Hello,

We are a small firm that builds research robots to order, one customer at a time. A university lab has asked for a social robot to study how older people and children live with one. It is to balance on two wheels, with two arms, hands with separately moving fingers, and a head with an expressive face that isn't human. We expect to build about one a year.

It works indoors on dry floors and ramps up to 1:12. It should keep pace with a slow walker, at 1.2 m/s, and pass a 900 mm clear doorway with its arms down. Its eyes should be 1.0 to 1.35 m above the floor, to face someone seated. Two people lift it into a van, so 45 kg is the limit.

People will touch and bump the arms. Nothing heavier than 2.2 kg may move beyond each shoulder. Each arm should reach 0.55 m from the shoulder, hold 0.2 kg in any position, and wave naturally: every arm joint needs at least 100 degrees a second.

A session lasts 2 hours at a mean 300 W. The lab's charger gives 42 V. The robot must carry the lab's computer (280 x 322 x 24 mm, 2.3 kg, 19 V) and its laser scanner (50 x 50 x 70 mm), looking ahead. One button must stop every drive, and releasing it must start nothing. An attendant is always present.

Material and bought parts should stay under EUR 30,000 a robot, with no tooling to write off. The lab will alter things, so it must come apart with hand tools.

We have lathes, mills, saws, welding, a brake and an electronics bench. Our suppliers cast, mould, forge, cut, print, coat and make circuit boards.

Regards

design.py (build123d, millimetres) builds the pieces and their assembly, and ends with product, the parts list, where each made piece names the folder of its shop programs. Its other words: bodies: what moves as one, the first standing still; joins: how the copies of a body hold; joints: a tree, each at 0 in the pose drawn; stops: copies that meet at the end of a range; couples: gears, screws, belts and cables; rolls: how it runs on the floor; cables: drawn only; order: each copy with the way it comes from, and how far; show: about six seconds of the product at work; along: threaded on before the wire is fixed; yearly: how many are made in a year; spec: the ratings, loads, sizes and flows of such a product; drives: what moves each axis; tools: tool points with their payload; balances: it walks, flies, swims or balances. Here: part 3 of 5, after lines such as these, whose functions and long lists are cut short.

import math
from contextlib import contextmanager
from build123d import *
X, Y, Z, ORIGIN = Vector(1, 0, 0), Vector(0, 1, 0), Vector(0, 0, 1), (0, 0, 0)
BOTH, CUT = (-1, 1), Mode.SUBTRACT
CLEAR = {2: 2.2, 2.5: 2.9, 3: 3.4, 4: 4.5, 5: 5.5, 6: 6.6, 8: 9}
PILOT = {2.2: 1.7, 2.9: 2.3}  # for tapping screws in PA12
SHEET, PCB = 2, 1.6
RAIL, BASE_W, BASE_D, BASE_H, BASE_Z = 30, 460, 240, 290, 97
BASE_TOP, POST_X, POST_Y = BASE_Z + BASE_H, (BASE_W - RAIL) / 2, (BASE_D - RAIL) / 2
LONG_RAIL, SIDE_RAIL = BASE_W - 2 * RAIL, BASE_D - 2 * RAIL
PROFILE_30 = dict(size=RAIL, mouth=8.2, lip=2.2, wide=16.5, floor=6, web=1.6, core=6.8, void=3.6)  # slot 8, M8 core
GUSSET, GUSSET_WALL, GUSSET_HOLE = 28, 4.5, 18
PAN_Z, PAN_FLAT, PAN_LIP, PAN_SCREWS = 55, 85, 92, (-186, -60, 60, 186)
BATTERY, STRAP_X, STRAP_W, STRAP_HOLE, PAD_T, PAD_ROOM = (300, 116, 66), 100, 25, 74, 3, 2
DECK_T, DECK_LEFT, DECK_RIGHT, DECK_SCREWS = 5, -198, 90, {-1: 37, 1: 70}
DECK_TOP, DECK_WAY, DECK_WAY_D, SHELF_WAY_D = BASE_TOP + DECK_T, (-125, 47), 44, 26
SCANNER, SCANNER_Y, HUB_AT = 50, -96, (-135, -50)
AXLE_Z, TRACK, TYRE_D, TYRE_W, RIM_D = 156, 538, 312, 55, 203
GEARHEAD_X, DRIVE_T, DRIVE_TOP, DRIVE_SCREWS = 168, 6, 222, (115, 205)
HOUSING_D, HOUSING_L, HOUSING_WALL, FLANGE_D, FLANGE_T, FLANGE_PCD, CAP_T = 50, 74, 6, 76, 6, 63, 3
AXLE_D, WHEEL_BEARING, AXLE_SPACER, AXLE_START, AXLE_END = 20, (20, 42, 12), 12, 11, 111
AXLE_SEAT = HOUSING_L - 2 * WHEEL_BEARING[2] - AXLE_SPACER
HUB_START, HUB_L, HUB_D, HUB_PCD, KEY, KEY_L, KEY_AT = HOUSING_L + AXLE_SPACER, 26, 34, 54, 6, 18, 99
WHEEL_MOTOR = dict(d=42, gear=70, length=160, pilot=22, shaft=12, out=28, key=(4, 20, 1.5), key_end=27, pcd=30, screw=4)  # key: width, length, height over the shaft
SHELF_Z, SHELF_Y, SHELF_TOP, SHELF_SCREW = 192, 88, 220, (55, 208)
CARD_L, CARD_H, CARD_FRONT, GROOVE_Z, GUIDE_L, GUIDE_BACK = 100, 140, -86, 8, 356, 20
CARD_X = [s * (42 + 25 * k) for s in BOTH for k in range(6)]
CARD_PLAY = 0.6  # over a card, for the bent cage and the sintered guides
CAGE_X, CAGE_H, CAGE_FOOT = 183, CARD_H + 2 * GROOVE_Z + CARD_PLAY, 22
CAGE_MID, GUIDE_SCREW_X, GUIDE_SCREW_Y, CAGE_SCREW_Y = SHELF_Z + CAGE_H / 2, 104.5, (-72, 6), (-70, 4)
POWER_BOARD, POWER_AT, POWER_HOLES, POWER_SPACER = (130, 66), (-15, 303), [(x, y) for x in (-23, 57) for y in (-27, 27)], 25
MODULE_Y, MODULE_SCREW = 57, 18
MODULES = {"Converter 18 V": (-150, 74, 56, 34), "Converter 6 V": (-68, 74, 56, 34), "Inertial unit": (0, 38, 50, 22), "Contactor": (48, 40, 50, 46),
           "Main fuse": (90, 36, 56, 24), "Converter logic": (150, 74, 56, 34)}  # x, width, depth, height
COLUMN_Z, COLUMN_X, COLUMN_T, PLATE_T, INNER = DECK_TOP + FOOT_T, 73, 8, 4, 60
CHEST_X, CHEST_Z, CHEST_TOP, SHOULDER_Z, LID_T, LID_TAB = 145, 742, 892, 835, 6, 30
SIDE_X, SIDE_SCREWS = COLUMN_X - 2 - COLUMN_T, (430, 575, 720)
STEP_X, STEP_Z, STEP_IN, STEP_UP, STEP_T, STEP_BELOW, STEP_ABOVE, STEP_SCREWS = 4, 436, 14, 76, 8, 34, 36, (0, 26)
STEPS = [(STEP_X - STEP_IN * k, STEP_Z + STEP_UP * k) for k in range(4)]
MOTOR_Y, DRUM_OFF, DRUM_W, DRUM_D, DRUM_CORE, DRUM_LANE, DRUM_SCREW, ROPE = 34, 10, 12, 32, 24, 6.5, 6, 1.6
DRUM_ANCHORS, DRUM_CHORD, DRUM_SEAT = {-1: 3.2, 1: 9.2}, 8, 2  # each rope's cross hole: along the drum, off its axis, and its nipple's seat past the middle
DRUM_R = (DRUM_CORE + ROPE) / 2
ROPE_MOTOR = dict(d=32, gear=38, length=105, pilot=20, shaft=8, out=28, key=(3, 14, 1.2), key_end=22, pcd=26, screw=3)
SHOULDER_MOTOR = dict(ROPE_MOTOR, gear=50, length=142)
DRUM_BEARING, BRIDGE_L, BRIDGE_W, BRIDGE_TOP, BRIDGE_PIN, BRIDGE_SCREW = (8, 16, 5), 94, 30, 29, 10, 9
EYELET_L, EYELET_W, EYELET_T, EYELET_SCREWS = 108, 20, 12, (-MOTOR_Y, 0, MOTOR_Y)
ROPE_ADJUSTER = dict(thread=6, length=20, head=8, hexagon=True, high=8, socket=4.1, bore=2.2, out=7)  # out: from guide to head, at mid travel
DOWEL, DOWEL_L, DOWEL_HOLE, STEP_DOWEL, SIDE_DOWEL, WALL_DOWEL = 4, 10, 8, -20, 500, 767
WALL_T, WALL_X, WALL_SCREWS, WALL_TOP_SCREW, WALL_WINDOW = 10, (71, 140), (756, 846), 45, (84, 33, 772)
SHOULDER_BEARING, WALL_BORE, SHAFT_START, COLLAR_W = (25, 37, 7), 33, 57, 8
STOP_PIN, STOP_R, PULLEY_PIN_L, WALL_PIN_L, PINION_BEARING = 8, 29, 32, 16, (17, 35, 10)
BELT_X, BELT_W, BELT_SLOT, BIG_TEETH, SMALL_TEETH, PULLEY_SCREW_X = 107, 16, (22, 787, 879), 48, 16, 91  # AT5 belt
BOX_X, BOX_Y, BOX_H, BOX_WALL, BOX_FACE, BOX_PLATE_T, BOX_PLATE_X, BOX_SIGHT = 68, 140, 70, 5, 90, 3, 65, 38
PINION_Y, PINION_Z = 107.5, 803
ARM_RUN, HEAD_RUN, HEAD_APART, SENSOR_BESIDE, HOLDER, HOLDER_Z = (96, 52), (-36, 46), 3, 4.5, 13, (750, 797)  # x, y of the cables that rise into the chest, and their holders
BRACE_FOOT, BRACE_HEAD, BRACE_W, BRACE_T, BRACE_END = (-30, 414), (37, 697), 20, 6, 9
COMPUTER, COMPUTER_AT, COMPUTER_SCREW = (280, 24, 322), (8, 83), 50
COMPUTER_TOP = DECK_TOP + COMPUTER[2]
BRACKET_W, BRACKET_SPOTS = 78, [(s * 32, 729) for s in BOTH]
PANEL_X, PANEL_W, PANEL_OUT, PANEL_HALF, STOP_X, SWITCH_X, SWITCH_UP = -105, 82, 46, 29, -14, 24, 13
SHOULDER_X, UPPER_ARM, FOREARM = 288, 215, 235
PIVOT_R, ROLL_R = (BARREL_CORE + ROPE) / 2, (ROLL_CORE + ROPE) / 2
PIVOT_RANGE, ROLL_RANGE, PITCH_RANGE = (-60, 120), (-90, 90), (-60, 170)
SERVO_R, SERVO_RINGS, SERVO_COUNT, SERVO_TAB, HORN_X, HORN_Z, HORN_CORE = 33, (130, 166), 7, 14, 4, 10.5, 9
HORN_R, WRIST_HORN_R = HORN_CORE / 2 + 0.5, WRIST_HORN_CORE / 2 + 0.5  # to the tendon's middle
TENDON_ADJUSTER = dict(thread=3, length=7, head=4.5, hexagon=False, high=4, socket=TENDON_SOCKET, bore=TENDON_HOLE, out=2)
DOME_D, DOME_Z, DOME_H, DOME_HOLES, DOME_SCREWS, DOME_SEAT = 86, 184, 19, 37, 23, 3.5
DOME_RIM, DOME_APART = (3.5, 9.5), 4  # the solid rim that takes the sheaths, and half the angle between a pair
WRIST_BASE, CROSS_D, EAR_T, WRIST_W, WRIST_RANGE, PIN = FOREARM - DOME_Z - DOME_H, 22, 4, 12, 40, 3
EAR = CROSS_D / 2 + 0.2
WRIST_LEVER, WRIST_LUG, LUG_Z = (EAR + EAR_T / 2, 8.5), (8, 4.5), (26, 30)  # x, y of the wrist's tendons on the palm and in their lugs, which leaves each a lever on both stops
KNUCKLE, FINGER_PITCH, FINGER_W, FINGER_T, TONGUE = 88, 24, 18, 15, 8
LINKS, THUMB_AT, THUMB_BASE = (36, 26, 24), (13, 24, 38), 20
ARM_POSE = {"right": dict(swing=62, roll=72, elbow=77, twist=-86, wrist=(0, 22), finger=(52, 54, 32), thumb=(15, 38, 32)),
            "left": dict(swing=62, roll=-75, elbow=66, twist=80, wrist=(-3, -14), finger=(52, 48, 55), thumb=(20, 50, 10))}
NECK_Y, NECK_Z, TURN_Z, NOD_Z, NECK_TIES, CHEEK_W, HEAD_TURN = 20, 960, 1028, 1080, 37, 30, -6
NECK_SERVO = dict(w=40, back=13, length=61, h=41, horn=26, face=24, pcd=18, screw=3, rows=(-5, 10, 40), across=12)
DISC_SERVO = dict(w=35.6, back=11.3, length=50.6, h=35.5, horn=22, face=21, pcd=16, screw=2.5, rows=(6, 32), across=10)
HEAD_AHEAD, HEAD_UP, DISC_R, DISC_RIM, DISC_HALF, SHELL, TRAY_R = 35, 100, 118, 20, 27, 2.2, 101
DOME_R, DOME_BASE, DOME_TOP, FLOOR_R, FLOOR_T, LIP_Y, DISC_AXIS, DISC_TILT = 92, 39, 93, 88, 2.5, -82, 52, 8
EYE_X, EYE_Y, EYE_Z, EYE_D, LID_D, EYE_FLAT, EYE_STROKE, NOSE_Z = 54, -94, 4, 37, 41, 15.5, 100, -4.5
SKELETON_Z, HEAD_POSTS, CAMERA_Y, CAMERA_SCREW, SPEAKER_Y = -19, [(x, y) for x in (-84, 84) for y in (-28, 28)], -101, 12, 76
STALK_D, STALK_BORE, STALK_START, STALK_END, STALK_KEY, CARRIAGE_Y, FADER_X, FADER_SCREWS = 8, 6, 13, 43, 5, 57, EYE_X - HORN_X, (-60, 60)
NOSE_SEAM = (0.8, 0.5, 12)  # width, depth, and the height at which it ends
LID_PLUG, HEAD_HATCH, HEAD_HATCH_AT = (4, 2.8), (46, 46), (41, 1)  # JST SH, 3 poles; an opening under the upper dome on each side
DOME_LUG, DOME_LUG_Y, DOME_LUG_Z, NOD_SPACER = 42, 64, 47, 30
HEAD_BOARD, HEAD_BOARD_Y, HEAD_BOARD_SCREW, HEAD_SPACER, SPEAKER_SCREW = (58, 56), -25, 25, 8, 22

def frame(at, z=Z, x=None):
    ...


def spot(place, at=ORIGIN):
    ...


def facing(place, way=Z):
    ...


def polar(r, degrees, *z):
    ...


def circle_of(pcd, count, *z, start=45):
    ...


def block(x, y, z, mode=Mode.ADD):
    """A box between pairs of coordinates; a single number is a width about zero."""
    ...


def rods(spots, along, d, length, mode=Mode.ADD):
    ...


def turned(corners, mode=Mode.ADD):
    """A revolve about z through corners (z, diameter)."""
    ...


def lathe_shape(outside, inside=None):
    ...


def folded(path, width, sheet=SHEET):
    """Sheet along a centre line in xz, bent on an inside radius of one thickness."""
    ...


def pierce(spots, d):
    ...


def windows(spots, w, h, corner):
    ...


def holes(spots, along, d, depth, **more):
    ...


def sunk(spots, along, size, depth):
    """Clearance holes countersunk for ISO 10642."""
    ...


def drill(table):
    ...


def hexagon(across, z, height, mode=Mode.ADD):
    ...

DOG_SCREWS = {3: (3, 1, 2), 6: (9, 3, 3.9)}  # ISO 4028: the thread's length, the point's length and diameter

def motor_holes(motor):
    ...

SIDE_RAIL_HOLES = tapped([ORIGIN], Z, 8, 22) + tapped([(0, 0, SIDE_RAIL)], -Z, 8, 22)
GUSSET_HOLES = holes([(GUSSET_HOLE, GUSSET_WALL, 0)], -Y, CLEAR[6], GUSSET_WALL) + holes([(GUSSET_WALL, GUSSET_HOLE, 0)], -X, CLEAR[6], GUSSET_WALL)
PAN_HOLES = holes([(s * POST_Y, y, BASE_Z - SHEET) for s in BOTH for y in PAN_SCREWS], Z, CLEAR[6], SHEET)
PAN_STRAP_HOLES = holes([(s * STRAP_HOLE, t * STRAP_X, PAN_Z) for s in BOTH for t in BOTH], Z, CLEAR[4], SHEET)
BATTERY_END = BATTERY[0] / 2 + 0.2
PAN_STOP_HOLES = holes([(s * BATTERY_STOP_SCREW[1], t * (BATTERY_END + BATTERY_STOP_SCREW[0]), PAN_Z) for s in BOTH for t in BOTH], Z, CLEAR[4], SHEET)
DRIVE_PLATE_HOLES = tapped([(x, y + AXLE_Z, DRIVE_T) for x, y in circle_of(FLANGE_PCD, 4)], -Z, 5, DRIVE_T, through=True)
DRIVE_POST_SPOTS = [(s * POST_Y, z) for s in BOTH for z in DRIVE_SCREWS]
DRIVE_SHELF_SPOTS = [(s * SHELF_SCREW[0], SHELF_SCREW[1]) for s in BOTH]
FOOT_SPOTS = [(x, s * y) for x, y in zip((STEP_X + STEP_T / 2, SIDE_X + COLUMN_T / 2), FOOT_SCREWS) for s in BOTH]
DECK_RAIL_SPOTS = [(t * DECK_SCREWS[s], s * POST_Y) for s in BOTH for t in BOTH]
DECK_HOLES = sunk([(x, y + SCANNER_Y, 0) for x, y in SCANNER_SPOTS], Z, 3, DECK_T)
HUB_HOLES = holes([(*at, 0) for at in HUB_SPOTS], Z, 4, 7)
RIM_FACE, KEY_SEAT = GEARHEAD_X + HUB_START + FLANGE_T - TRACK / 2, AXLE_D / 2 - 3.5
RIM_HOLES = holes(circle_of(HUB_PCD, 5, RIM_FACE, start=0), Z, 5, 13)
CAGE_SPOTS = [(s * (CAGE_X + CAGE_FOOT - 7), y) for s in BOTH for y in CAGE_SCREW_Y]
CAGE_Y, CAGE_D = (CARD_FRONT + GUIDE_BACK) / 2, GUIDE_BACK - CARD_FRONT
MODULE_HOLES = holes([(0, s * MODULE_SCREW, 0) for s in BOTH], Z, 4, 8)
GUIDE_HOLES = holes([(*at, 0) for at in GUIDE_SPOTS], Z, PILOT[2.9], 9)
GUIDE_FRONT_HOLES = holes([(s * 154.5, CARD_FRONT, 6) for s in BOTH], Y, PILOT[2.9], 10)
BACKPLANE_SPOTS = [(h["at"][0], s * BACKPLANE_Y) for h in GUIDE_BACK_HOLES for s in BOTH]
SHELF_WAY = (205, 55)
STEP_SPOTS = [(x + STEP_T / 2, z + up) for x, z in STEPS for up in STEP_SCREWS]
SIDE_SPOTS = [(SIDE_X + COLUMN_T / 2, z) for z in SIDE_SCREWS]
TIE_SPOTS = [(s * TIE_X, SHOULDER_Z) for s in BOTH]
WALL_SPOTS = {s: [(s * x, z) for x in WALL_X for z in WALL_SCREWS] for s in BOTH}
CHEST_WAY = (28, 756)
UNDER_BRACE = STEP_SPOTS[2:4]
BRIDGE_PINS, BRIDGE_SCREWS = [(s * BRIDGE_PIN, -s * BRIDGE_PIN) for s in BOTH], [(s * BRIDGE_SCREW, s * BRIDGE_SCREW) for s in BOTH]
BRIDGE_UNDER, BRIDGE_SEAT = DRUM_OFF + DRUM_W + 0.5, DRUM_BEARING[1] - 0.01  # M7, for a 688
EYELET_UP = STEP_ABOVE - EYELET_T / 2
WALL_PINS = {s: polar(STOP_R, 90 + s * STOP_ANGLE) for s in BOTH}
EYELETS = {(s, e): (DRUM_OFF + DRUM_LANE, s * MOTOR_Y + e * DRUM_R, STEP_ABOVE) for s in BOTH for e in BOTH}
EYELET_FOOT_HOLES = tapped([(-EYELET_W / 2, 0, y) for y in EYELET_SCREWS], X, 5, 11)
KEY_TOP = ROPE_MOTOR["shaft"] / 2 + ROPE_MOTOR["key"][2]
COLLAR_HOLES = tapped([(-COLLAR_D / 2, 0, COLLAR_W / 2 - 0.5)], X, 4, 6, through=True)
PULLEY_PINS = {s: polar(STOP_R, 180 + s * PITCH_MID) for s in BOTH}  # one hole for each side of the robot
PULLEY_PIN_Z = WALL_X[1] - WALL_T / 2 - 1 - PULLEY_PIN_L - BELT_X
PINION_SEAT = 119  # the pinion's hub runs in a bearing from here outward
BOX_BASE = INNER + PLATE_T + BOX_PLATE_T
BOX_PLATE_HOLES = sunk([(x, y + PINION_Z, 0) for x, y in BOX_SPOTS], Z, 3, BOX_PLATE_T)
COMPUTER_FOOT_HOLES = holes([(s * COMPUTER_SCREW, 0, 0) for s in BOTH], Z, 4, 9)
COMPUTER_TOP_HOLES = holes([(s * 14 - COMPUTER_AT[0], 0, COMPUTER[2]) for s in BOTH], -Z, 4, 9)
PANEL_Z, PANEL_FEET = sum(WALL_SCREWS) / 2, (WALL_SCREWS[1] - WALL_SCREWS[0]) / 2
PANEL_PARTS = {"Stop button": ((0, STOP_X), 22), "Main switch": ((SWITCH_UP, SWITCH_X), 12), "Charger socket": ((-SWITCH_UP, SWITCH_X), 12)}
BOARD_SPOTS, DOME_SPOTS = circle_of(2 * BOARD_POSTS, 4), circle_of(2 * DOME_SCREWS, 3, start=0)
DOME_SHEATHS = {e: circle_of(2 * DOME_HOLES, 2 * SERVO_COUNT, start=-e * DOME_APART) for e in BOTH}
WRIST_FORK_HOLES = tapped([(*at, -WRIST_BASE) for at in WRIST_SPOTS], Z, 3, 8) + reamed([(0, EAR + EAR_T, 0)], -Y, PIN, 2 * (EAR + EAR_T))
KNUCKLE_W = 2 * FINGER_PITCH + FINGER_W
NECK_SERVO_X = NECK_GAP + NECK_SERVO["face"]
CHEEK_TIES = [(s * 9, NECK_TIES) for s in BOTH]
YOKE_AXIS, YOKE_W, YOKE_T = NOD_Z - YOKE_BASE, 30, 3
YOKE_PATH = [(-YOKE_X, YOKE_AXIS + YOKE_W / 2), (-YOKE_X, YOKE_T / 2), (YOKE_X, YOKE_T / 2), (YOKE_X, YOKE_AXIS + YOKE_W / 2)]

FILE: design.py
def make_neck_strap():
    with BuildPart() as strap:
        with BuildSketch():
            RectangleRounded(2 * NECK_SERVO_X + 48, 14, 2)
            pierce([(s * NECK_SERVO_X + t * NECK_SERVO["across"], 0) for s in BOTH for t in BOTH], CLEAR[3])
        extrude(amount=SHEET)
    return strap.part


def make_neck_cheek():
    """x runs forward from the neck's axis, y up."""
    top = TURN_Z - NECK_Z
    with BuildPart() as cheek:
        with BuildSketch() as outline:
            Rectangle(CHEEK_W, top + 19, align=(Align.CENTER, Align.MIN))
            fillet(outline.vertices().group_by(Axis.Y)[-1], 3)
            Circle(CHEEK_W / 2)
            pierce(circle_of(NECK_SERVO["pcd"], 4) + CHEEK_TIES + [(x, top + s * NECK_SERVO["across"]) for x in NECK_SERVO["rows"][:2] for s in BOTH], CLEAR[3])
            pierce([(0, 0)], 8)
        extrude(amount=SHEET)
    return cheek.part


def make_neck_yoke():
    with BuildPart() as yoke:
        folded(YOKE_PATH, YOKE_W, YOKE_T)
        with BuildSketch(Plane.YZ):
            with Locations((0, YOKE_AXIS)):
                Rectangle(YOKE_W, YOKE_W, align=(Align.CENTER, Align.MIN))
                Circle(YOKE_W / 2, mode=CUT)
                with PolarLocations(NECK_SERVO["pcd"] / 2, 4, start_angle=45):
                    Circle(CLEAR[3] / 2)
        extrude(amount=YOKE_W, both=True, mode=CUT)
        rods(circle_of(NECK_SERVO["pcd"], 4, 0), Z, CLEAR[3], YOKE_T, CUT)
    return yoke.part


# ---------------------------------------------------------------- head
NOD_SPOTS = [(s * NECK_SERVO["across"], HEAD_AHEAD + t * NECK_SERVO["across"]) for s in BOTH for t in BOTH]
SKELETON_T = 3
SKELETON_UNDER, SERVO_SEAT = SKELETON_Z - SKELETON_T, DISC_AXIS - DISC_SERVO["w"] / 2
FADER_HOLES = holes([(0, y, 0) for y in FADER_SCREWS], Z, 3, 4)
HEAD_BOARD_SPOTS = [(s * HEAD_BOARD_SCREW, 0) for s in BOTH]
SPEAKER_HOLES = holes([(s * SPEAKER_SCREW, 0, 0) for s in BOTH], Z, 3, 5)
CAMERA_HOLES = holes([(s * CAMERA_SCREW, 0, -PCB) for s in BOTH], Z, 2.4, PCB)
SKELETON_HOLES = sunk([(s * FADER_X, y, 0) for s in BOTH for y in FADER_SCREWS] + [(x, y + HEAD_BOARD_Y, 0) for x, y in HEAD_BOARD_SPOTS]
                      + [(s * SPEAKER_SCREW, SPEAKER_Y, 0) for s in BOTH], Z, 3, SKELETON_T)


def make_head_skeleton():
    half = [(58, -68), (62, -44), (91, -35), (91, 35), (62, 44), (58, 70), (26, 93)]
    with BuildPart() as skeleton:
        with BuildSketch() as outline:
            Polygon(*half, *[(-x, y) for x, y in half[::-1]], align=None)
            fillet(outline.vertices(), 5)
            pierce(HEAD_POSTS + NOD_SPOTS, CLEAR[3])
            pierce([(0, SPEAKER_Y - 2)], 26)
            pierce([(0, HEAD_AHEAD)], 18)
            windows([(0, -50)], 60, 20, 5)
            windows([(0, 0)], 60, 26, 5)
            windows([(s * 68, 0) for s in BOTH], 16, 44, 5)
        extrude(amount=SKELETON_T)
        drill(SKELETON_HOLES)
    return skeleton.part


def middle_body(wall):
    """The middle disc, less a wall all round: a crowned disc with a barrel rim and the upper lip's facet."""
    r, rim, half = DISC_R - wall, DISC_RIM - wall, DISC_HALF - wall
    with BuildPart() as body:
        with BuildSketch(Plane.XZ):
            with BuildLine():
                Polyline((75, half), (0, half), (0, -half), (75, -half))
                for s in BOTH:
                    TangentArc((75, s * half), (r - 4, s * rim), tangent=(1, 0))
                ThreePointArc((r - 4, rim), (r, 0), (r - 4, -rim))
            make_face()
        revolve(axis=Axis.Z)
        if not wall:
            fillet([e for e in body.edges().filter_by(GeomType.CIRCLE) if abs(e.radius - r + 4) < 0.01], 3)
        split(bisect_by=Plane((0, -DISC_R, -10), z_dir=(0, 0.64, 0.77)).offset(wall))
    return body.part


def disc_servo_seat(s):
    """The pad for a disc's servo, on the top (1) or bottom (-1) of the middle disc."""
    block(30, (s * -2, s * 38), (s * (DISC_HALF - 1), s * SERVO_SEAT))
    spots = [(t * DISC_SERVO["across"], s * y, s * (SERVO_SEAT - 4)) for t in BOTH for y in DISC_SERVO["rows"]]
    rods(spots, s * Z, CLEAR[2.5], 4, CUT)
    rods(spots, -s * Z, 5.6, 8, CUT)


def eye_socket(r):
    """A ball's room that opens to the front."""
    with BuildPart() as socket:
        with BuildSketch():
            with BuildLine():
                RadiusArc((0, r), (r, 0), r)
                Polyline((r, 0), (r, -35), (0, -35), (0, r))
            make_face()
        revolve(axis=Axis.Y)
    return socket.part


def make_middle_disc():
    eyes, posts, lens = [(s * EYE_X, EYE_Y, EYE_Z) for s in BOTH], [(*at, SKELETON_Z) for at in HEAD_POSTS], [(s * CAMERA_SCREW, CAMERA_Y, NOSE_Z) for s in BOTH]
    socket, cup = eye_socket(LID_D / 2 + 1), eye_socket(LID_D / 2 + 2.8)
    with BuildPart() as room:  # less cups, posts and ribs
        add(middle_body(SHELL))
        with Locations(*eyes):
            add(cup, mode=CUT)
        rods(posts, Z, 9, 60, CUT)
        rods(lens, -Y, 6, 20, CUT)
        for s in BOTH:
            block(170, (s * 27, s * 29), (DISC_HALF - 9, DISC_HALF), CUT)
    with BuildPart() as seam:  # down the bridge of the nose
        block(NOSE_SEAM[0], (-DISC_R - 1, -TRAY_R + 10), (NOSE_SEAM[2], DISC_HALF + 1))
        add(middle_body(NOSE_SEAM[1]), mode=CUT)
    with BuildPart() as disc:
        add(middle_body(0))
        add(room.part, mode=CUT)
        add(seam.part, mode=CUT)
        rods([(0, 0, SKELETON_Z - 0.5)], -Z, 2 * TRAY_R + 0.6, 20, CUT)
        with Locations(*eyes):
            add(socket, mode=CUT)
        rods(eyes, Y, STALK_D + 0.4, 30, CUT)
        rods([(0, -DISC_R - 1, NOSE_Z)], Y, 8.4, 9, CUT)
        rods(posts, Z, PILOT[2.9], 12, CUT)
        rods(lens, -Y, PILOT[2.2], 7, CUT)
        disc_servo_seat(1)
        rods([(0, 47, DISC_HALF)] + [(s * EYE_X, STALK_END - STALK_KEY, DISC_HALF) for s in BOTH], -Z, 7, 5, CUT)  # servo lead; key holes to the stalks
        with BuildSketch(Plane.XY.offset(DISC_HALF)):  # through these each lid's lead is drawn out of its coupler and plugged in
            with Locations(*[(s * HEAD_HATCH_AT[0], HEAD_HATCH_AT[1]) for s in BOTH]):
                RectangleRounded(*HEAD_HATCH, 8)
        extrude(amount=-2 * SHELL, mode=CUT)
    return disc.part


def neck_way(width, front, back, z):
    with BuildSketch(Plane.XY.offset(z)) as way:
        with Locations((0, (front + back) / 2)):
            RectangleRounded(width, back - front, 4)
    extrude(way.sketch, -HEAD_UP, mode=CUT)


def make_middle_tray():
    """The underside of the middle disc."""
    with BuildPart() as room:
        add(middle_body(SHELL))
        rods([(*at, SKELETON_UNDER) for at in HEAD_POSTS], -Z, 11, 10, CUT)
    with BuildPart() as tray:
        add(middle_body(0))
        add(room.part, mode=CUT)
        rods([(0, 0, SKELETON_Z - 1)], -Z, 2 * TRAY_R, 20, Mode.INTERSECT)
        rods([(*at, SKELETON_Z) for at in HEAD_POSTS], -Z, CLEAR[3], 10, CUT)
        rods([(*at, SKELETON_UNDER - 2) for at in HEAD_POSTS], -Z, 6.4, 10, CUT)
        disc_servo_seat(-1)
        neck_way(52, HEAD_AHEAD - 22, HEAD_AHEAD + 22, 0)
        rods([(x, SPEAKER_Y + y, 0) for x, y in circle_of(16, 6) + [(0, 0)]], -Z, 4, DISC_HALF, CUT)  # sound holes
    return tray.part


def dome_body(s, inside):
    """The upper (1) or lower (-1) dome, or the room in it."""
    r, top = (FLOOR_R - 2, DOME_TOP - SHELL) if inside else (DOME_R, DOME_TOP)
    base = DOME_BASE + (FLOOR_T if inside else 1.5)
    with BuildPart() as body:
        with BuildSketch(Plane.XZ):
            with BuildLine():
                TangentArc((0, s * top), (r, s * base), tangent=(1, 0))
                step = [(FLOOR_R, s * base), (FLOOR_R, s * DOME_BASE)] if inside else [(r, s * DOME_BASE)]
                Polyline((r, s * base), *step, (0, s * DOME_BASE), (0, s * top))
            make_face()
        revolve(axis=Axis.Z)
        if inside or s < 0:  # the lower lip's facet
            block(2 * DISC_R, (-DISC_R, LIP_Y + 2.5 * inside), (0, s * HEAD_UP), CUT)
    return body.part


def dome_shell(s):
    spots = [(t * DOME_LUG, DOME_LUG_Y, s * DOME_LUG_Z) for t in BOTH]
    with BuildPart() as room:
        add(dome_body(s, True))
        rods(spots, Y, 10, 30, CUT)
    with BuildPart() as dome:
        if s > 0:  # brows
            with Locations(*[(t * (EYE_X - 2), -66, DOME_BASE - 2) for t in BOTH]):
                Sphere(19)
            block(2 * DISC_R, 2 * DISC_R, (0, DOME_BASE), CUT)
        add(dome_body(s, False))
        add(room.part, mode=CUT)
        rods(spots, Y, CLEAR[3], 30, CUT)
        rods([(x, y + 4, z) for x, y, z in spots], Y, 6.2, 30, CUT)
        if s < 0:
            neck_way(60, HEAD_AHEAD - 28, HEAD_AHEAD + 29, -DOME_BASE - 10)
    return dome.part


def dome_floor(s):
    """The flat face of a moving disc, with the ears that its servo turns."""
    face, lug = DISC_SERVO["face"], [(t * DOME_LUG, DOME_LUG_Y, s * DOME_LUG_Z) for t in BOTH]
    with BuildPart() as floor:
        with BuildSketch(Plane.XY.offset(s * DOME_BASE)):
            Circle(FLOOR_R - 0.3)
            with Locations((0, LIP_Y + 2.8)):
                Rectangle(2 * DOME_R, 20, align=(Align.CENTER, Align.MAX), mode=CUT)
            with Locations((0, s * 15)):
                Rectangle(2 * face, 62, mode=CUT)
            if s < 0:
                windows([(0, HEAD_AHEAD + 2)], 54, 46, 3)
        extrude(amount=s * FLOOR_T)
        for t in BOTH:
            with BuildSketch(Plane.YZ.offset(t * face)):
                with Locations((0, s * DISC_AXIS)):
                    Circle(12)
                Polygon(*[(s * y, s * z) for y, z in ((-11, DISC_AXIS), (-13, DOME_BASE), (30, DOME_BASE), (11, DISC_AXIS))], align=None)
                pierce([(y, s * DISC_AXIS + z) for y, z in circle_of(DISC_SERVO["pcd"], 4)], CLEAR[2.5])
            extrude(amount=t * 3)
            block((t * (DOME_LUG - 4), t * (DOME_LUG + 4)), (DOME_LUG_Y - 12, DOME_LUG_Y), (s * DOME_BASE, s * (DOME_LUG_Z + 4)))
        rods(lug, -Y, PILOT[2.9], 12, CUT)
    return floor.part


def make_upper_dome():
    return dome_shell(1)


def make_lower_dome():
    return dome_shell(-1)


def make_upper_floor():
    return dome_floor(1)


def make_lower_floor():
    return dome_floor(-1)


# An eye looks along -y; its lid turns about x.
LID_SERVO = ((-8, 11), (-4, 12), 8)
EYEBALL_HOLES = holes([(-EYE_FLAT, 0, 0)], X, 1.9, 6.5, ream=2, countersink=2.6)
LID_OUTPUT_HOLES = holes([(EYE_FLAT + 0.4, 0, 0)], -X, 2, 5)


def make_eyeball():
    (x0, x1), (y0, y1), high = LID_SERVO
    with BuildPart() as eye:
        Sphere(EYE_D / 2, rotation=(0, 90, 0))
        block(2 * EYE_FLAT, LID_D, LID_D, Mode.INTERSECT)
        rods([(0, STALK_START, 0)], Y, STALK_D + 4, 7)
        block((x0, EYE_D), (y0 - 0.1, y1 + 0.1), high + 0.2, CUT)
        rods([(0, STALK_START, 0)], Y, STALK_D + 0.1, 8, CUT)
        rods([(0, y1, 0)], Y, STALK_BORE, 2, CUT)
        rods([(0, 9 - EYE_D / 2, 0)], -Y, 8, 10, CUT)  # pupil
        drill(EYEBALL_HOLES)
    return eye.part


def make_eyelid():
    flat = EYE_FLAT + 0.4
    with BuildPart() as room:
        Sphere(EYE_D / 2 + 0.5, rotation=(0, 90, 0))
        block(2 * flat, LID_D, LID_D, Mode.INTERSECT)
    with BuildPart() as lid:
        with BuildSketch(Plane.YZ):
            Polygon((0, 0), polar(LID_D, 65), polar(LID_D, 120), polar(LID_D, 160), align=None)
            Circle(4)
            Circle(1.1, mode=CUT)
        extrude(amount=flat + 2, both=True)
        Sphere(LID_D / 2, rotation=(0, 90, 0), mode=Mode.INTERSECT)
        add(room.part, mode=CUT)
    return lid.part


def make_lid_servo():
    with BuildPart() as servo:
        block(*LID_SERVO)
        rods([(LID_SERVO[0][1], 0, 0)], -X, 5.1, 4.1, CUT)
    return servo.part


def make_lid_output():
    with BuildPart() as output:
        rods([(LID_SERVO[0][1] - 4, 0, 0)], X, 5, EYE_FLAT + 4.4 - LID_SERVO[0][1])
        drill(LID_OUTPUT_HOLES)
    return output.part


STALK_L = STALK_END - EYE_Y - STALK_START
COUPLER_FLOOR = CARRIAGE_Y - STALK_END
COUPLER_HOLES = holes([(0, 7.5, COUPLER_FLOOR + STALK_KEY)], -Y, 3, 4)
STALK_HOLES = holes([(STALK_D / 2, 0, STALK_L - STALK_KEY)], -X, DOG_SCREWS[3][2] + 0.1, 1.5, through=True)
SLIDER_HOLES = holes([(0, s * 6, 11) for s in BOTH], -Z, 3, 6)
SLIDER_Y, CARRIAGE_Z = CARRIAGE_Y - 3, SKELETON_Z + 11


def make_eye_stalk():
    """A dog point keys it in its coupler, so nothing squeezes its thin wall."""
    with BuildPart() as stalk:
        lathe_shape([(0, STALK_D), (STALK_L, STALK_D)], [(0, STALK_BORE), (STALK_L, STALK_BORE)])
        drill(STALK_HOLES)
    return stalk.part


def make_roll_coupler():
    with BuildPart() as coupler:
        lathe_shape([(3, 4.8), (8.5, 4.8), (8.5, 14), (COUPLER_FLOOR + 9, 14)])
        rods([(0, 0, COUPLER_FLOOR)], Z, STALK_D + 0.04, 9, CUT)
        way = (COUPLER_FLOOR - LID_PLUG[1] - 1.7, COUPLER_FLOOR)  # the lid servo's lead comes out here with its plug on
        block(LID_PLUG[0] + 1.5, (0, STALK_D), way, CUT)
        rods([(0, 0, way[0])], Z, STALK_BORE, way[1] - way[0], CUT)
        drill(COUPLER_HOLES)
    return coupler.part


def make_fader():
    with BuildPart() as fader:
        block(16, (-66, 70), (0, 8))
        rods([(0, 77, 0)], Z, 16, 15)
        block(6.2, (SLIDER_Y - EYE_STROKE - 10, SLIDER_Y + 10), (4.4, 8), CUT)
        drill(FADER_HOLES)
    return fader.part


def make_fader_slider():
    with BuildPart() as slider:
        block(6, 20, (4.5, 8.1))
        block(12, 20, (8.1, 11))
        drill(SLIDER_HOLES)
    return slider.part


def make_eye_carriage():
    """Its origin is the middle of the slider's top."""
    axis, face = EYE_Z - CARRIAGE_Z, CARRIAGE_Y - SLIDER_Y
    with BuildPart() as carriage:
        block(16, 22, (0, 4))
        block(36, (face, face + 8), (0, 4))
        for s in BOTH:
            block((s * 11.7, s * 18), (face, face + 8), (0, axis + 5))
        rods([(s * SERVO_TAB, face, axis) for s in BOTH], Y, PILOT[2.2], 7, CUT)
        drill(sunk([(0, h["at"][1], 4) for h in SLIDER_HOLES], -Z, 3, 4))
    return carriage.part


def make_camera():
    with BuildPart() as camera:
        block(32, 16, (-PCB, 0))
        lathe_shape([(0, 12), (6, 12), (6, 8), (14.5, 8), (15, 7)])
        drill(CAMERA_HOLES)
    return camera.part


def make_head_board():
    with BuildPart() as board:
        with BuildSketch():
            Rectangle(*HEAD_BOARD)
            pierce(HEAD_BOARD_SPOTS, 3.2)
        extrude(amount=PCB)
    return board.part


def make_head_spacer():
    with BuildPart() as spacer:
        hexagon(5.5, 0, HEAD_SPACER)
        rods([ORIGIN], Z, 3, HEAD_SPACER, CUT)
    return spacer.part


def make_speaker():
    with BuildPart() as speaker:
        with BuildSketch():
            SlotOverall(2 * SPEAKER_SCREW + 8, 10)
        extrude(amount=6)
        lathe_shape([(0, 32), (6, 32), (12, 20), (18, 20)])
        turned([(0, 0), (0, 27), (5, 8), (5, 0)], CUT)
        drill(SPEAKER_HOLES)
    return speaker.part


# ---------------------------------------------------------------- where each copy goes, in the order of assembly
HERE, FRAME = Location(), "frame"
PLACES, BODIES, JOINS, JOINTS, STOPS, COUPLES, DRIVES, TOOLS, ORDER, CABLES = {}, {FRAME: []}, [], [], [], [], [], [], [], []
BENCHES = [ORDER]


def listed(vector):
    return [round(v, 4) + 0.0 for v in vector]


def copy(piece, place, body):
    PLACES.setdefault(piece, []).append(place)
    BODIES.setdefault(body, []).append(f"{piece}-{len(PLACES[piece])}")
    return BODIES[body][-1]


def step(names, way, travel, then=()):
    """A step of assembly; then holds the further moves, outward, of what goes in round a corner."""
    first = not any("put" in done for done in BENCHES[-1])
    moves = {"path": [listed(move) for move in (Vector(way) * travel, *then)]} if then else {"from": listed(way), "travel": travel}
    BENCHES[-1].append({"put": names, **({} if first else moves)})


def put(piece, place, way=Z, travel=30, body=FRAME, join=None):
    """One copy, brought in from a way given in its own axes; join is (the other copy, how)."""
    name = copy(piece, place, body)
    step([name], facing(place, way), travel)
    if join:
        JOINS.append([name, *join])
    return name


def put_all(piece, places, way=Z, travel=30, body=FRAME, then=()):
    names, batches = [copy(piece, place, body) for place in places], {}
    for name, place in zip(names, places):
        batches.setdefault(tuple(listed(facing(place, way))), []).append(name)
    for direction, batch in batches.items():
        step(batch, direction, travel, then)
    return names


def unit(fixed, moving, way=Z, travel=30):
    """The two parts of a bought unit, each as (piece, place, body)."""
    names = [copy(*fixed), copy(*moving)]
    step(names, facing(fixed[1], way), travel)
    return names


@contextmanager
def aside(name, way, travel):
    """What is built on a bench of its own, then brought in as one."""
    BENCHES.append([])
    yield
    ORDER.append({"group": name, "steps": BENCHES.pop()})
    step(["@" + name], way, travel)


SCREWS = {}


def screws(kind, d, length, place, seats, up, body=FRAME, then=()):
    """Machine screws go in with medium threadlocker, which is no join of its own here."""
    piece = f"{kind} screw {'' if kind == 'Tapping' else 'M'}{d}x{length}"
    SCREWS[piece] = (kind, d, length)
    return put_all(piece, [place * frame(at, up) for at in seats], Z, length + 3, body, then)


def screws_in(kind, d, length, place, table, grip=0, body=FRAME, then=()):
    """Screws on the holes of a table, their heads a grip before the mouths."""
    for along in dict.fromkeys(h["along"] for h in table):
        screws(kind, d, length, place, [Vector(h["at"]) - Vector(along) * grip for h in table if h["along"] == along], -Vector(along), body, then)


def nuts(d, place, seats, up, then=()):
    put_all(f"Nut M{d}", [place * frame(at, up) for at in seats], Z, 10, FRAME, then)


def dowels(d, length, places, into, way=Z, body=FRAME):
    JOINS.extend([name, into, "press"] for name in put_all(f"Dowel {d}x{length}", places, way, length + 3, body))
    return BODIES[body][-len(places):]


def hinge(name, on, place, axis, reach=None):
    """Each body is named for the joint that moves it."""
    JOINTS.append({"name": name, "type": "hinge", "on": on, "moves": name, "at": listed(place.position), "axis": listed(facing(place, axis)), **({"range": list(reach)} if reach else {})})
    return name


def drive(joint, by, rated, peak, speed, other=None):
    DRIVES.append({"joint": joint, "by": by, "rated": round(rated, 2), "peak": round(peak, 2), "speed": round(speed), **({"with": other} if other else {})})


def pulled(joint, winch, ratio):
    """A drum or horn works a joint through its pair of ropes."""
    joints = {j["name"]: j for j in JOINTS}
    joints[winch]["range"] = sorted(round(v * ratio * 1.01, 1) for v in joints[joint]["range"])
    COUPLES.append({"follows": winch, "drive": joint, "ratio": round(ratio, 3), "cable": True})


def stops(joint, *pairs):
    """The two copies that meet at the lower end of a joint's range, and the two at its upper end."""
    reach = next(j["range"] for j in JOINTS if j["name"] == joint)
    STOPS.extend({"joint": joint, "at": at, "between": list(pair)} for at, pair in zip(reach, pairs))


def less(reach, pose):
    return tuple(v - pose for v in reach)


def build_frame():
    rail_z = {1: BASE_Z + RAIL / 2, -1: BASE_TOP - RAIL / 2}  # by the way that the frame's opening lies
    for side in BOTH:
        y = side * POST_Y
        with aside(f"{'front' if side < 0 else 'rear'} frame", -Z, 40):
            put("Post", Pos(-POST_X, y, BASE_Z))
            put_all("Long rail", [frame((-LONG_RAIL / 2, y, z), X, Y) for z in rail_z.values()])
            nut_spots = [(x, z + up * RAIL / 2, up) for up, z in rail_z.items() for x in (GUSSET_HOLE - LONG_RAIL / 2, LONG_RAIL / 2 - GUSSET_HOLE)]
            nut_spots += [(x, BASE_Z, -1) for x in PAN_SCREWS] + [(s * DECK_SCREWS[side], BASE_TOP, 1) for s in BOTH]
            put_all("Slot nut 8", [frame((x, y, z), up * Z, X) for x, z, up in nut_spots], X, LONG_RAIL)
            put("Post", Pos(POST_X, y, BASE_Z), X)
            put_all("Slot nut 8", [frame((s * LONG_RAIL / 2, y, z + up * (RAIL / 2 + GUSSET_HOLE)), -s * X, Z) for s in BOTH for up, z in rail_z.items()]
                    + [frame((s * BASE_W / 2, y, z), s * X, Z) for s in BOTH for z in DRIVE_SCREWS], X, BASE_H)
            corners = [frame((s * LONG_RAIL / 2, y, z + up * RAIL / 2), (-s * X).cross(up * Z), -s * X) for s in BOTH for up, z in rail_z.items()]
            put_all("Gusset", corners, (X + Y).normalized())
            for corner in corners:
                screws_in("Button", 6, 12, corner, GUSSET_HOLES, then=[facing(corner, X + Y) * 15, Y * 40])
        for s in BOTH:  # the upper side rails go in before the rear frame, the lower ones after it
            with aside(f"{'upper' if side < 0 else 'lower'} side rail {s + 2}", -side * Z, 40):
                rail = frame((s * POST_X, -SIDE_RAIL / 2, rail_z[side]), Y, X)
                put("Side rail", rail)
                screws_in("Button", 8, 20, rail, SIDE_RAIL_HOLES, PROFILE_30["lip"])
    with aside("belly pan", -Z, 90):
        pan = Rot(0, 0, 90)
        put("Belly pan", pan)
        put_all("Battery stop", [frame((s * BATTERY_END, 0, PAN_Z + SHEET), Z, s * X) for s in BOTH], Z, 80)
        battery = put("Battery", Pos(0, 0, PAN_Z + SHEET), Z, 80)
        for s in BOTH:  # self-adhesive
            put("Battery pad", Pos(s * STRAP_X, 0, PAN_Z + SHEET + BATTERY[2]), Z, 30, join=(battery, "glue"))
        put_all("Battery strap", [Pos(s * STRAP_X, 0, PAN_Z + SHEET) * pan for s in BOTH], Z, 80)
        screws_in("Button", 4, 10, pan, PAN_STRAP_HOLES + PAN_STOP_HOLES)
        nuts(4, pan, [Vector(h["at"]) + Z * 2 * SHEET for h in PAN_STRAP_HOLES + PAN_STOP_HOLES], Z)
    screws_in("Button", 6, 10, pan, PAN_HOLES)


POWER = frame((-CAGE_X - SHEET - POWER_SPACER, *POWER_AT), -X, -Y)


def build_electronics():
    low, high = Pos(0, 0, SHELF_Z), frame((0, 0, SHELF_Z + CAGE_H), -Z, -X)
    backplane = frame((0, GUIDE_BACK + PCB, CAGE_MID), -Y, X)
    with aside("electronics", X, BASE_W + 20):
        put("Shelf", HERE)
        put("Shelf grommet", Pos(*SHELF_WAY, SHELF_Z - SHEET), Z, 15)
        put("Card guide", low)
        screws_in("Tapping", 2.9, 9.5, low, GUIDE_HOLES, SHEET)
        with aside("cage", Z, 30):
            put("Card cage", Pos(0, CAGE_Y, SHELF_Z))
            put("Card guide", high, Z, CAGE_H)
            screws_in("Tapping", 2.9, 9.5, high, GUIDE_HOLES, SHEET)
            put_all("Spacer M3x25", [POWER * Pos(*at, -POWER_SPACER) for at in POWER_HOLES], Z, 10)
            nuts(3, POWER, [(*at, -POWER_SPACER - SHEET) for at in POWER_HOLES], -Z)
            put("Power board", POWER)
            screws("Button", 3, 6, POWER, [(*at, PCB) for at in POWER_HOLES], Z)
        screws("Button", 4, 10, low, [(*at, SHEET) for at in CAGE_SPOTS], Z)
        nuts(4, low, [(*at, -SHEET) for at in CAGE_SPOTS], -Z)
        with aside("backplane", Y, 30):
            board = put("Backplane", backplane)
            JOINS.extend([name, board, "solder"] for name in put_all("Card socket", [backplane * Pos(x, -CARD_PLAY / 2, PCB) for x in sorted(CARD_X + [0])]))
        screws("Tapping", 2.9, 9.5, backplane, [(*at, 0) for at in BACKPLANE_SPOTS], -Z)
        for name, sizes in MODULES.items():
            put(name, Pos(sizes[0], MODULE_Y, SHELF_Z), Z, 50)
            screws_in("Button", 4, 8, Pos(sizes[0], MODULE_Y, SHELF_Z), MODULE_HOLES, SHEET)
    slot = lambda x: frame((x - PCB / 2, CARD_FRONT, SHELF_Z + GROOVE_Z), X, Y)
    put_all("Motor card", [slot(x) for x in MOTOR_CARDS], -X, CARD_L + 40)
    put_all("Wheel amplifier", [slot(s * CARD_X[6]) for s in BOTH], -X, CARD_L + 40)
    put("Balance controller", slot(0), -X, CARD_L + 40)
    put("Card keeper", frame((0, CARD_FRONT, SHELF_Z), -Y, X), Z, 40)
    screws_in("Tapping", 2.9, 9.5, low, GUIDE_FRONT_HOLES, SHEET)


def bearing(size, place, outer_body, inner_body, way=Z, travel=20):
    return unit((f"Bearing {size} outer", place, outer_body), (f"Bearing {size} inner", place, inner_body), way, travel)

def build_wheel(side, s):
    plate, axle = frame((s * BASE_W / 2, 0, 0), s * X, s * Y), frame((s * GEARHEAD_X, 0, AXLE_Z), s * X, Z)
    wheel, width = hinge(f"{side} wheel", FRAME, Pos(s * TRACK / 2, 0, AXLE_Z), X), WHEEL_BEARING[2]
    put("Drive plate", plate)
    screws("Button", 6, 14, plate, [(*at, DRIVE_T) for at in DRIVE_POST_SPOTS], Z)
    screws("Button", 4, 12, plate, [(*at, DRIVE_T) for at in DRIVE_SHELF_SPOTS], Z)
    nuts(4, plate, [(*at, -SHEET) for at in DRIVE_SHELF_SPOTS], -Z, [Z * 30, s * X * 60])
    with aside(f"{side} wheel drive", s * X, 250):
        put("Axle housing", axle)
        drive(wheel, unit(("Wheel motor", axle, FRAME), ("Wheel motor shaft", axle, wheel), -Z), 7, 15, 540)
        screws_in("Cap", 4, 12, axle, motor_holes(WHEEL_MOTOR), HOUSING_WALL)
        with aside(f"{side} axle", s * X, 70):
            shaft = put("Axle", axle, body=wheel)
            JOINS.append([bearing(6004, axle * Pos(0, 0, AXLE_SEAT), FRAME, wheel, Z, 80)[1], shaft, "press"])
            put("Axle spacer", axle * Pos(0, 0, AXLE_SEAT + width), Z, 70, wheel)
            JOINS.append([bearing(6004, axle * Pos(0, 0, HOUSING_L - width), FRAME, wheel, Z, 60)[1], shaft, "press"])
    put("Bearing cap", axle * Pos(0, 0, HOUSING_L), Z, 45)
    screws_in("Button", 5, 16, plate, DRIVE_PLATE_HOLES, FLANGE_T + CAP_T)
    put("Axle spacer", axle * Pos(0, 0, HOUSING_L), Z, 45, wheel)
    put("Key", axle * frame((KEY_SEAT, 0, KEY_AT), X, Z), Z, 10, wheel)
    rim = axle * Pos(0, 0, TRACK / 2 - GEARHEAD_X)
    with aside(f"{side} wheel", s * X, 40):
        names = unit(("Rim", rim, wheel), ("Tyre", rim, wheel))
        put("Wheel hub", axle * Pos(0, 0, HUB_START), -Z, 30, wheel)
        screws_in("Button", 5, 16, rim, RIM_HOLES, FLANGE_T, wheel)
    put("Axle washer", axle * Pos(0, 0, HUB_START + HUB_L), Z, 20, wheel)
    screws("Button", 8, 20, axle, [(0, 0, HUB_START + HUB_L + 4)], Z, wheel)
    put("Hub cap", rim * Pos(0, 0, 22), Z, 15, wheel, (names[0], "press"))
    return [wheel, names[1]]


SIDES = {"right": -1, "left": 1}
MOTOR_CARDS = sorted(x for x in CARD_X if abs(x) > CARD_X[6])
ROPE_AXES = ("forearm roll", "elbow", "arm roll", "swing")  # from the lowest step up
TORSO_FACES = {-1: frame((0, -INNER - PLATE_T, 0), -Y, X), 1: frame((0, INNER + PLATE_T, 0), Y, -X)}
WINCHES, STOP_PINS, SHAFTS = {}, {}, {}


def half_turn(s):
    """The left shoulder is the right one turned about the robot's middle."""
    return Rot(0, 0, 90 + 90 * s)


def shoulder_axis(s):
    return half_turn(s) * frame((0, 0, SHOULDER_Z), -X, -Z)


def face_screws(length, s, spots, off=0):
    """M4 through the front (-1) or back (1) plate."""
    screws("Button", 4, length, HERE, [(x, s * (INNER + PLATE_T + off), z) for x, z in spots], s * Y)


def rope_ratio(axis):
    return (ROLL_R if "roll" in axis else PIVOT_R) / DRUM_R


def roll_offset(twist):
    """How far a roll axis stands from mid travel."""
    return twist - math.copysign(90, twist)


def drum_turn(side, axis):
    """How far a drum's key stands from upright. At mid travel it points down, and 1.6 turns of each rope lie on the drum; at the ends 1.15 are left."""
    angle = ARM_POSE[side][{"arm roll": "roll", "forearm roll": "twist"}.get(axis, axis)]
    return 180 + (-roll_offset(angle) if "roll" in axis else sum(PIVOT_RANGE) / 2 - angle) * rope_ratio(axis)


def edge_dowels(member, s, spots):
    """Dowels pressed into a member's front (-1) or back (1) edge; the plates slip over them."""
    dowels(DOWEL, DOWEL_L, [frame((x, s * (INNER + PLATE_T - DOWEL_L), z), s * Y) for x, z in spots], member)


def build_winches(axis, x, z):
    step = frame((x, 0, z), X, Y)
    plate, motors = put("Motor plate", step), {side: frame((x, s * MOTOR_Y, z), X, Z) for side, s in SIDES.items()}
    edge_dowels(plate, 1, [(x + STEP_T / 2, z + STEP_DOWEL)])
    dowels(DOWEL, DOWEL_L, [step * Pos(*at, STEP_T - DOWEL_L / 2) for at in BRIDGE_PINS], plate)
    for side, motor in motors.items():
        drum, shaft = hinge(f"{side} {axis} drum", FRAME, motor * Pos(0, 0, DRUM_OFF), -Z), motor * Rot(0, 0, drum_turn(side, axis))
        WINCHES[side, axis] = drum, unit(("Rope motor", motor, FRAME), ("Rope motor shaft", shaft, drum), -Z)
        screws_in("Button", 3, 12, motor, motor_holes(ROPE_MOTOR), STEP_T)
        with aside(f"{side} {axis} drum", X, 22):
            put("Rope drum", shaft * Pos(0, 0, DRUM_OFF), body=drum)
            put_all("Small nipple", [shaft * frame((-DRUM_CHORD, -e * DRUM_SEAT, DRUM_OFF + at), e * Y) for e, at in DRUM_ANCHORS.items()], Z, 20, drum)
        screws("Set", 3, 5, shaft, [(KEY_TOP + 5, 0, DRUM_OFF + DRUM_SCREW)], X, drum)
    with aside(f"{axis} bridge", X, 25):
        bridge = put("Drum bridge", step)
        for side, motor in motors.items():
            JOINS.append([bearing(688, motor * Pos(0, 0, BRIDGE_UNDER), FRAME, WINCHES[side, axis][0], -Z)[0], bridge, "press"])
    screws("Cap", 4, 30, step, [(*at, BRIDGE_TOP) for at in BRIDGE_SCREWS], Z)
    with aside(f"{axis} rope guide", Z, 30):
        guide = frame((x + STEP_T + EYELET_W / 2, 0, z + EYELET_UP), -Y, X)
        put("Rope guide", guide)
        for n, at in enumerate(EYELETS.values(), 1):
            with aside(f"{axis} adjuster {n}", Z, 20):
                put("Rope adjuster", Pos(x, 0, z + ROPE_ADJUSTER["out"]) * Pos(*at))
                put("Nut M6", Pos(x, 0, z) * Pos(*at), -Z, 20)
    screws_in("Button", 5, 16, guide, EYELET_FOOT_HOLES, STEP_T)


def build_column():
    """Each member is set on the back plate and, but for the chest walls, screwed to it before the next comes."""
    back = put("Back plate", frame((0, INNER + PLATE_T, 0), -Y, X))
    for piece, x, z in [("Arm cable holder", s * ARM_RUN[0], HOLDER_Z[0]) for s in BOTH] + [("Head cable holder", HEAD_RUN[0], HOLDER_Z[1])]:
        put(piece, frame((x, INNER, z), -Y, X), join=(back, "glue"))  # they keep the limbs' pull off the plugs
    for axis, (x, z) in zip(ROPE_AXES, STEPS):
        with aside(f"{axis} motors", -Y, 30):
            build_winches(axis, x, z)
        face_screws(12, 1, [(x + STEP_T / 2, z + up) for up in STEP_SCREWS])
    with aside("column side", -Y, 30):
        edge_dowels(put("Column side", frame((SIDE_X, 0, 0), X, Y)), 1, [(SIDE_X + COLUMN_T / 2, SIDE_DOWEL)])
    face_screws(12, 1, SIDE_SPOTS)
    put("Computer bracket", frame((0, INNER + PLATE_T, COMPUTER_TOP), Z, Y), X, 40)
    face_screws(8, 1, BRACKET_SPOTS, SHEET)
    for x, z in TIE_SPOTS:
        put("Tie rod", frame((x, INNER, z), -Y))
        face_screws(12, 1, [(x, z)])
    for side, s in SIDES.items():
        for out, x in zip(BOTH, WALL_X):
            with aside(f"{side} wall {x}", -Y, 30):
                wall = frame((s * (x - out * WALL_T / 2), 0, SHOULDER_Z), s * out * X, s * out * Y)
                name = put("Chest wall", wall)
                edge_dowels(name, 1, [(s * x, SHOULDER_Z), (s * x, WALL_DOWEL)])
                if out < 0:
                    edge_dowels(name, -1, [(s * x, SHOULDER_Z)])
                else:
                    STOP_PINS[side] = dowels(STOP_PIN, WALL_PIN_L, [wall * Pos(*WALL_PINS[-s * t], WALL_T - WALL_PIN_L) for t in BOTH], name, -Z)
    put("Torso plate", frame((0, -INNER, 0), -Y, X))
    face_screws(12, -1, [at for at in STEP_SPOTS if at not in UNDER_BRACE] + SIDE_SPOTS + TIE_SPOTS + WALL_SPOTS[1])
    screws("Sunk", 4, 12, HERE, [(x, -INNER - PLATE_T, z) for x, z in UNDER_BRACE], -Y)
    put_all("Grommet", [frame((-CHEST_WAY[0], s * INNER, CHEST_WAY[1]), s * Y) for s in BOTH], Z, 15)
    lean = Vector(BRACE_HEAD[0] - BRACE_FOOT[0], 0, BRACE_HEAD[1] - BRACE_FOOT[1]).normalized()
    put("Brace", frame((BRACE_FOOT[0], -INNER - PLATE_T - BRACE_T / 2, BRACE_FOOT[1]), lean, Y.cross(lean)), -Y)
    face_screws(10, -1, (BRACE_FOOT, BRACE_HEAD), BRACE_T)


def build_shoulder_drive(side, s):
    axis, turn = shoulder_axis(s), half_turn(s)
    pitch = hinge(f"{side} pitch", FRAME, Pos(s * BELT_X, 0, SHOULDER_Z), -X, PITCH_RANGE)
    pinion = hinge(f"{side} pinion", FRAME, Pos(s * BELT_X, s * PINION_Y, PINION_Z), -X)
    with aside(f"{side} motor box", s * Y, 30):
        box, motor = turn * frame((0, -BOX_BASE, PINION_Z), -Y, X), turn * frame((-BOX_FACE, -PINION_Y, PINION_Z), -X, Y)
        put("Motor box", box)
        drive(pitch, unit(("Shoulder motor", motor, FRAME), ("Shoulder motor shaft", motor, pinion), -Z, 50), 12, 18, 120)  # the belt's teeth set the peak
        screws_in("Button", 3, 10, motor, motor_holes(SHOULDER_MOTOR), BOX_WALL)
        with aside(f"{side} pinion", s * X, 60):
            small = put("Motor pulley", motor * Pos(0, 0, BELT_X - BOX_FACE), body=pinion)
            JOINS.append([bearing(6003, motor * Pos(0, 0, PINION_SEAT - BOX_FACE), FRAME, pinion)[1], small, "press"])
        screws("Set", 3, 5, motor, [(KEY_TOP + 5, 0, BELT_X - BOX_FACE)], X, pinion)
        put("Box plate", turn * TORSO_FACES[-1], -Z)
        screws_in("Sunk", 3, 10, turn * TORSO_FACES[-1], BOX_PLATE_HOLES)
    face_screws(16, s, WALL_SPOTS[s], BOX_PLATE_T)
    with aside(f"{side} pulley", Z, 100):
        pulley = put("Shoulder pulley", axis * Pos(0, 0, BELT_X), body=pitch)
        pin, = dowels(STOP_PIN, PULLEY_PIN_L, [axis * Pos(*PULLEY_PINS[s], BELT_X + PULLEY_PIN_Z)], pulley, body=pitch)
    stops(pitch, *[(pin, fixed_pin) for fixed_pin in STOP_PINS[side]])
    # The belt is endless: pinion and shaft slide out by hand to fit or change it.
    belt = copy("Belt", turn * frame((-BELT_X, 0, SHOULDER_Z), -X, (0, -PINION_Y, PINION_Z - SHOULDER_Z)), FRAME)
    BENCHES[-1].append({"put": [belt], "in_place": "threaded"})
    COUPLES.append({"follows": pinion, "drive": pitch, "between": [small, pulley], "belt": belt})
    with aside(f"{side} shaft", s * X, 100):
        SHAFTS[side] = put("Shoulder shaft", axis, body=pitch)
        JOINS.append([bearing(6805, axis * Pos(0, 0, CHEST_X - SHOULDER_BEARING[2]), FRAME, pitch, -Z, 95)[1], SHAFTS[side], "press"])
    inboard = axis * Pos(0, 0, WALL_X[0] - WALL_T / 2)
    step([copy("Bearing 6805 outer", inboard, FRAME), copy("Bearing 6805 inner", inboard, pitch)], -s * X, 20, [Z * 90])
    put_all("Shaft collar", [axis * Pos(0, 0, SHAFT_START + 1)], -Z, 14, pitch, [Z * 90])
    put("Dog screw", axis * frame((-SHOULDER_BEARING[0] / 2 - 9, 0, PULLEY_SCREW_X), -X), Z, 15, pitch)
    screws("Set", 4, 5, axis, [(-SHOULDER_BEARING[0] / 2 - 5, 0, SHAFT_START + 1 + COLLAR_HOLES[0]["at"][2])], -X, pitch)


MOTOR_PLUGS, SUPPLY_PLUGS = [Pos(x - 30, -57, z + 20) for x, z in STEPS[:3]], [Pos(-144, -134, 12), Pos(172, -134, 44)]
PANEL = frame((PANEL_X, INNER + PLATE_T, PANEL_Z), Y, Z)


def build_torso():
    with aside("torso", Z, 30):
        build_column()
        with aside("switch panel", Y, 30):
            put("Switch panel", PANEL)
            for name, (at, d) in PANEL_PARTS.items():
                put(name, PANEL * Pos(*at, PANEL_OUT), Z, 40)
                put(f"Panel nut M{d}", PANEL * frame((*at, PANEL_OUT - SHEET), -Z, Y), Z, 35)
        face_screws(14, 1, WALL_SPOTS[-1], SHEET)
        for side, s in SIDES.items():
            build_shoulder_drive(side, s)
        put("Foot", Pos(0, 0, DECK_TOP), -Z)
        with aside("deck", -Z, 80):
            put("Deck", Pos(0, 0, BASE_TOP))
            put("Deck grommet", Pos(*DECK_WAY, BASE_TOP), Z, 15)
            put("Laser scanner", Pos(0, SCANNER_Y, DECK_TOP))
            screws_in("Sunk", 3, 10, Pos(0, 0, BASE_TOP), DECK_HOLES)
            put("USB hub", Pos(*HUB_AT, DECK_TOP))
            screws_in("Button", 4, 10, Pos(*HUB_AT, DECK_TOP), HUB_HOLES, DECK_T)
        screws("Cap", 5, 25, HERE, [(*at, BASE_TOP) for at in FOOT_SPOTS], -Z)
        computer = Pos(*COMPUTER_AT, DECK_TOP)
        put("Computer", computer, Y, 60)
        screws_in("Button", 4, 12, computer, COMPUTER_FOOT_HOLES, DECK_T)
        screws_in("Button", 4, 8, computer, COMPUTER_TOP_HOLES, SHEET)
    for s in BOTH:
        screws("Button", 6, 12, HERE, [(x, y, DECK_TOP) for x, y in DECK_RAIL_SPOTS if s * y > 0], Z, then=[s * Y * 80])
    put_all("Motor plug", MOTOR_PLUGS, -X, 200)  # these and the next hang on their cables
    put_all("Supply plug", SUPPLY_PLUGS, -Y, 30)


def arm_frames(side, s):
    """The frames down one arm: fork, swivel and tube of both joints, wrist cross and palm."""
    pose = ARM_POSE[side]
    shoulder = shoulder_axis(s) * Pos(0, 0, SHOULDER_X)
    swing = shoulder * Rot(0, pose["swing"], 0)
    upper = swing * Rot(0, 0, pose["roll"])
    elbow = upper * Pos(0, 0, UPPER_ARM)
    bent = elbow * Rot(0, pose["elbow"], 0)
    forearm = bent * Rot(0, 0, pose["twist"])
    cross = forearm * Pos(0, 0, FOREARM) * Rot(0, pose["wrist"][0], 0)
    return [(shoulder, swing, upper), (elbow, bent, forearm)], cross, cross * Rot(pose["wrist"][1], 0, 0)


def digits(side, s):
    """For each digit its name, and for each link its piece, frame, axis and angle."""
    pose, palm, out = ARM_POSE[side], arm_frames(side, s)[2], {}
    for name, across in (("index", -s), ("middle", 0), ("ring", s)):
        place, out[name] = palm * Pos(0, across * FINGER_PITCH, KNUCKLE), []
        for piece, length, angle in zip(("Finger root", "Finger middle", "Fingertip"), LINKS, pose["finger"]):
            out[name].append((piece, place := place * Rot(0, angle, 0), Y, angle))
            place = place * Pos(0, 0, length)
    x, y, z = THUMB_AT
    root = palm * Pos(x, -s * y, z) * Rot(0, 0, -s * pose["thumb"][0]) * frame(ORIGIN, X, Z)
    middle = root * Pos(0, 0, THUMB_BASE) * Rot(0, pose["thumb"][1], 0)
    out["thumb"] = [("Thumb root", root, -s * X, pose["thumb"][0] + 10), ("Finger middle", middle, Y, pose["thumb"][1]),
                    ("Fingertip", middle * Pos(0, 0, LINKS[1]) * Rot(0, pose["thumb"][2], 0), Y, pose["thumb"][2])]
    return out


def pin(length, place, axis, offset, body, into):
    """A pin centred on place, or offset along its axis; its knurl goes in last, into a copy."""
    put(f"Pin {PIN}x{length}", place * frame(axis * (offset - length / 2), axis), Z, length + 3, body, (into, "press"))


def build_hand(side, s):
    """Wrist and hand; gives the fourteen axes, each with its tendon's ratio and the axis whose servo it shares."""
    (_, (_, _, forearm)), cross, palm = arm_frames(side, s)
    pose, arm, wrist = ARM_POSE[side], f"{side} forearm roll", forearm * Pos(0, 0, FOREARM)
    bend = hinge(f"{side} wrist bend", arm, cross, Y, less((-WRIST_RANGE, WRIST_RANGE), pose["wrist"][0]))
    tilt = hinge(f"{side} wrist tilt", bend, palm, X, less((-WRIST_RANGE, WRIST_RANGE), pose["wrist"][1]))
    axes = {bend: (WRIST_LEVER[0] / WRIST_HORN_R, tilt), tilt: (WRIST_LEVER[1] / WRIST_HORN_R, bend)}
    with aside(f"{side} dome", facing(forearm), 20):
        dome = put("Forearm dome", forearm * Pos(0, 0, DOME_Z), body=arm)
        JOINS.extend([name, dome, "press"] for name in put_all("Insert M3", [forearm * Pos(*at, DOME_Z + DOME_RIM[0]) for at in DOME_SHEATHS[1]], Z, 15, arm))
        put_all("Tendon adjuster", [forearm * Pos(*at, DOME_Z + DOME_RIM[1] + TENDON_ADJUSTER["out"]) for at in DOME_SHEATHS[1]], Z, 15, arm)
        fork = put("Wrist fork", wrist, Z, 20, arm)
        screws_in("Button", 3, 10, wrist, WRIST_FORK_HOLES[:2], 4, arm)
    screws("Tapping", 2.9, 9.5, forearm, [(*at, DOME_Z + DOME_SEAT) for at in DOME_SPOTS], Z, arm, [facing(forearm) * 60])
    put("Wrist cross", cross * frame(ORIGIN, Y, X), X, 30, bend)
    for t in BOTH:
        pin(12, cross, t * Y, EAR + EAR_T - 6, arm, fork)
    with aside(f"{side} hand", facing(palm), 30):
        hand = put(f"{side.capitalize()} palm", palm, body=tilt)
        for digit, links in digits(side, s).items():
            body, holder = tilt, hand
            with aside(f"{side} {digit}", facing(palm, -s * Y if digit == "thumb" else Z), 60):
                for k, (piece, place, axis, angle) in enumerate(links):
                    name = hinge(f"{side} {digit} {k + 1}", body, place, axis, less((0, 90), angle))
                    link, axes[name] = put(piece, place, Z, 25, name), (1, None)
                    if k:
                        pin(FINGER_W, place, axis, 0, body, holder)
                    body, holder = name, link
        pin(FINGER_W, links[0][1], -X, 0, tilt, hand)
        pin(KNUCKLE_W, palm * Pos(0, 0, KNUCKLE), s * Y, 0, tilt, hand)
    pin(30, palm, X, 0.2, tilt, hand)
    for axis in (bend, tilt):
        stops(axis, *[(hand, fork)] * 2)
    TOOLS.append({"on": hand, "at": listed(spot(palm, (25, 0, 70))), "payload_kg": 0.2})
    return axes


HAND_AXES, ARM_PLUGS = {}, {}
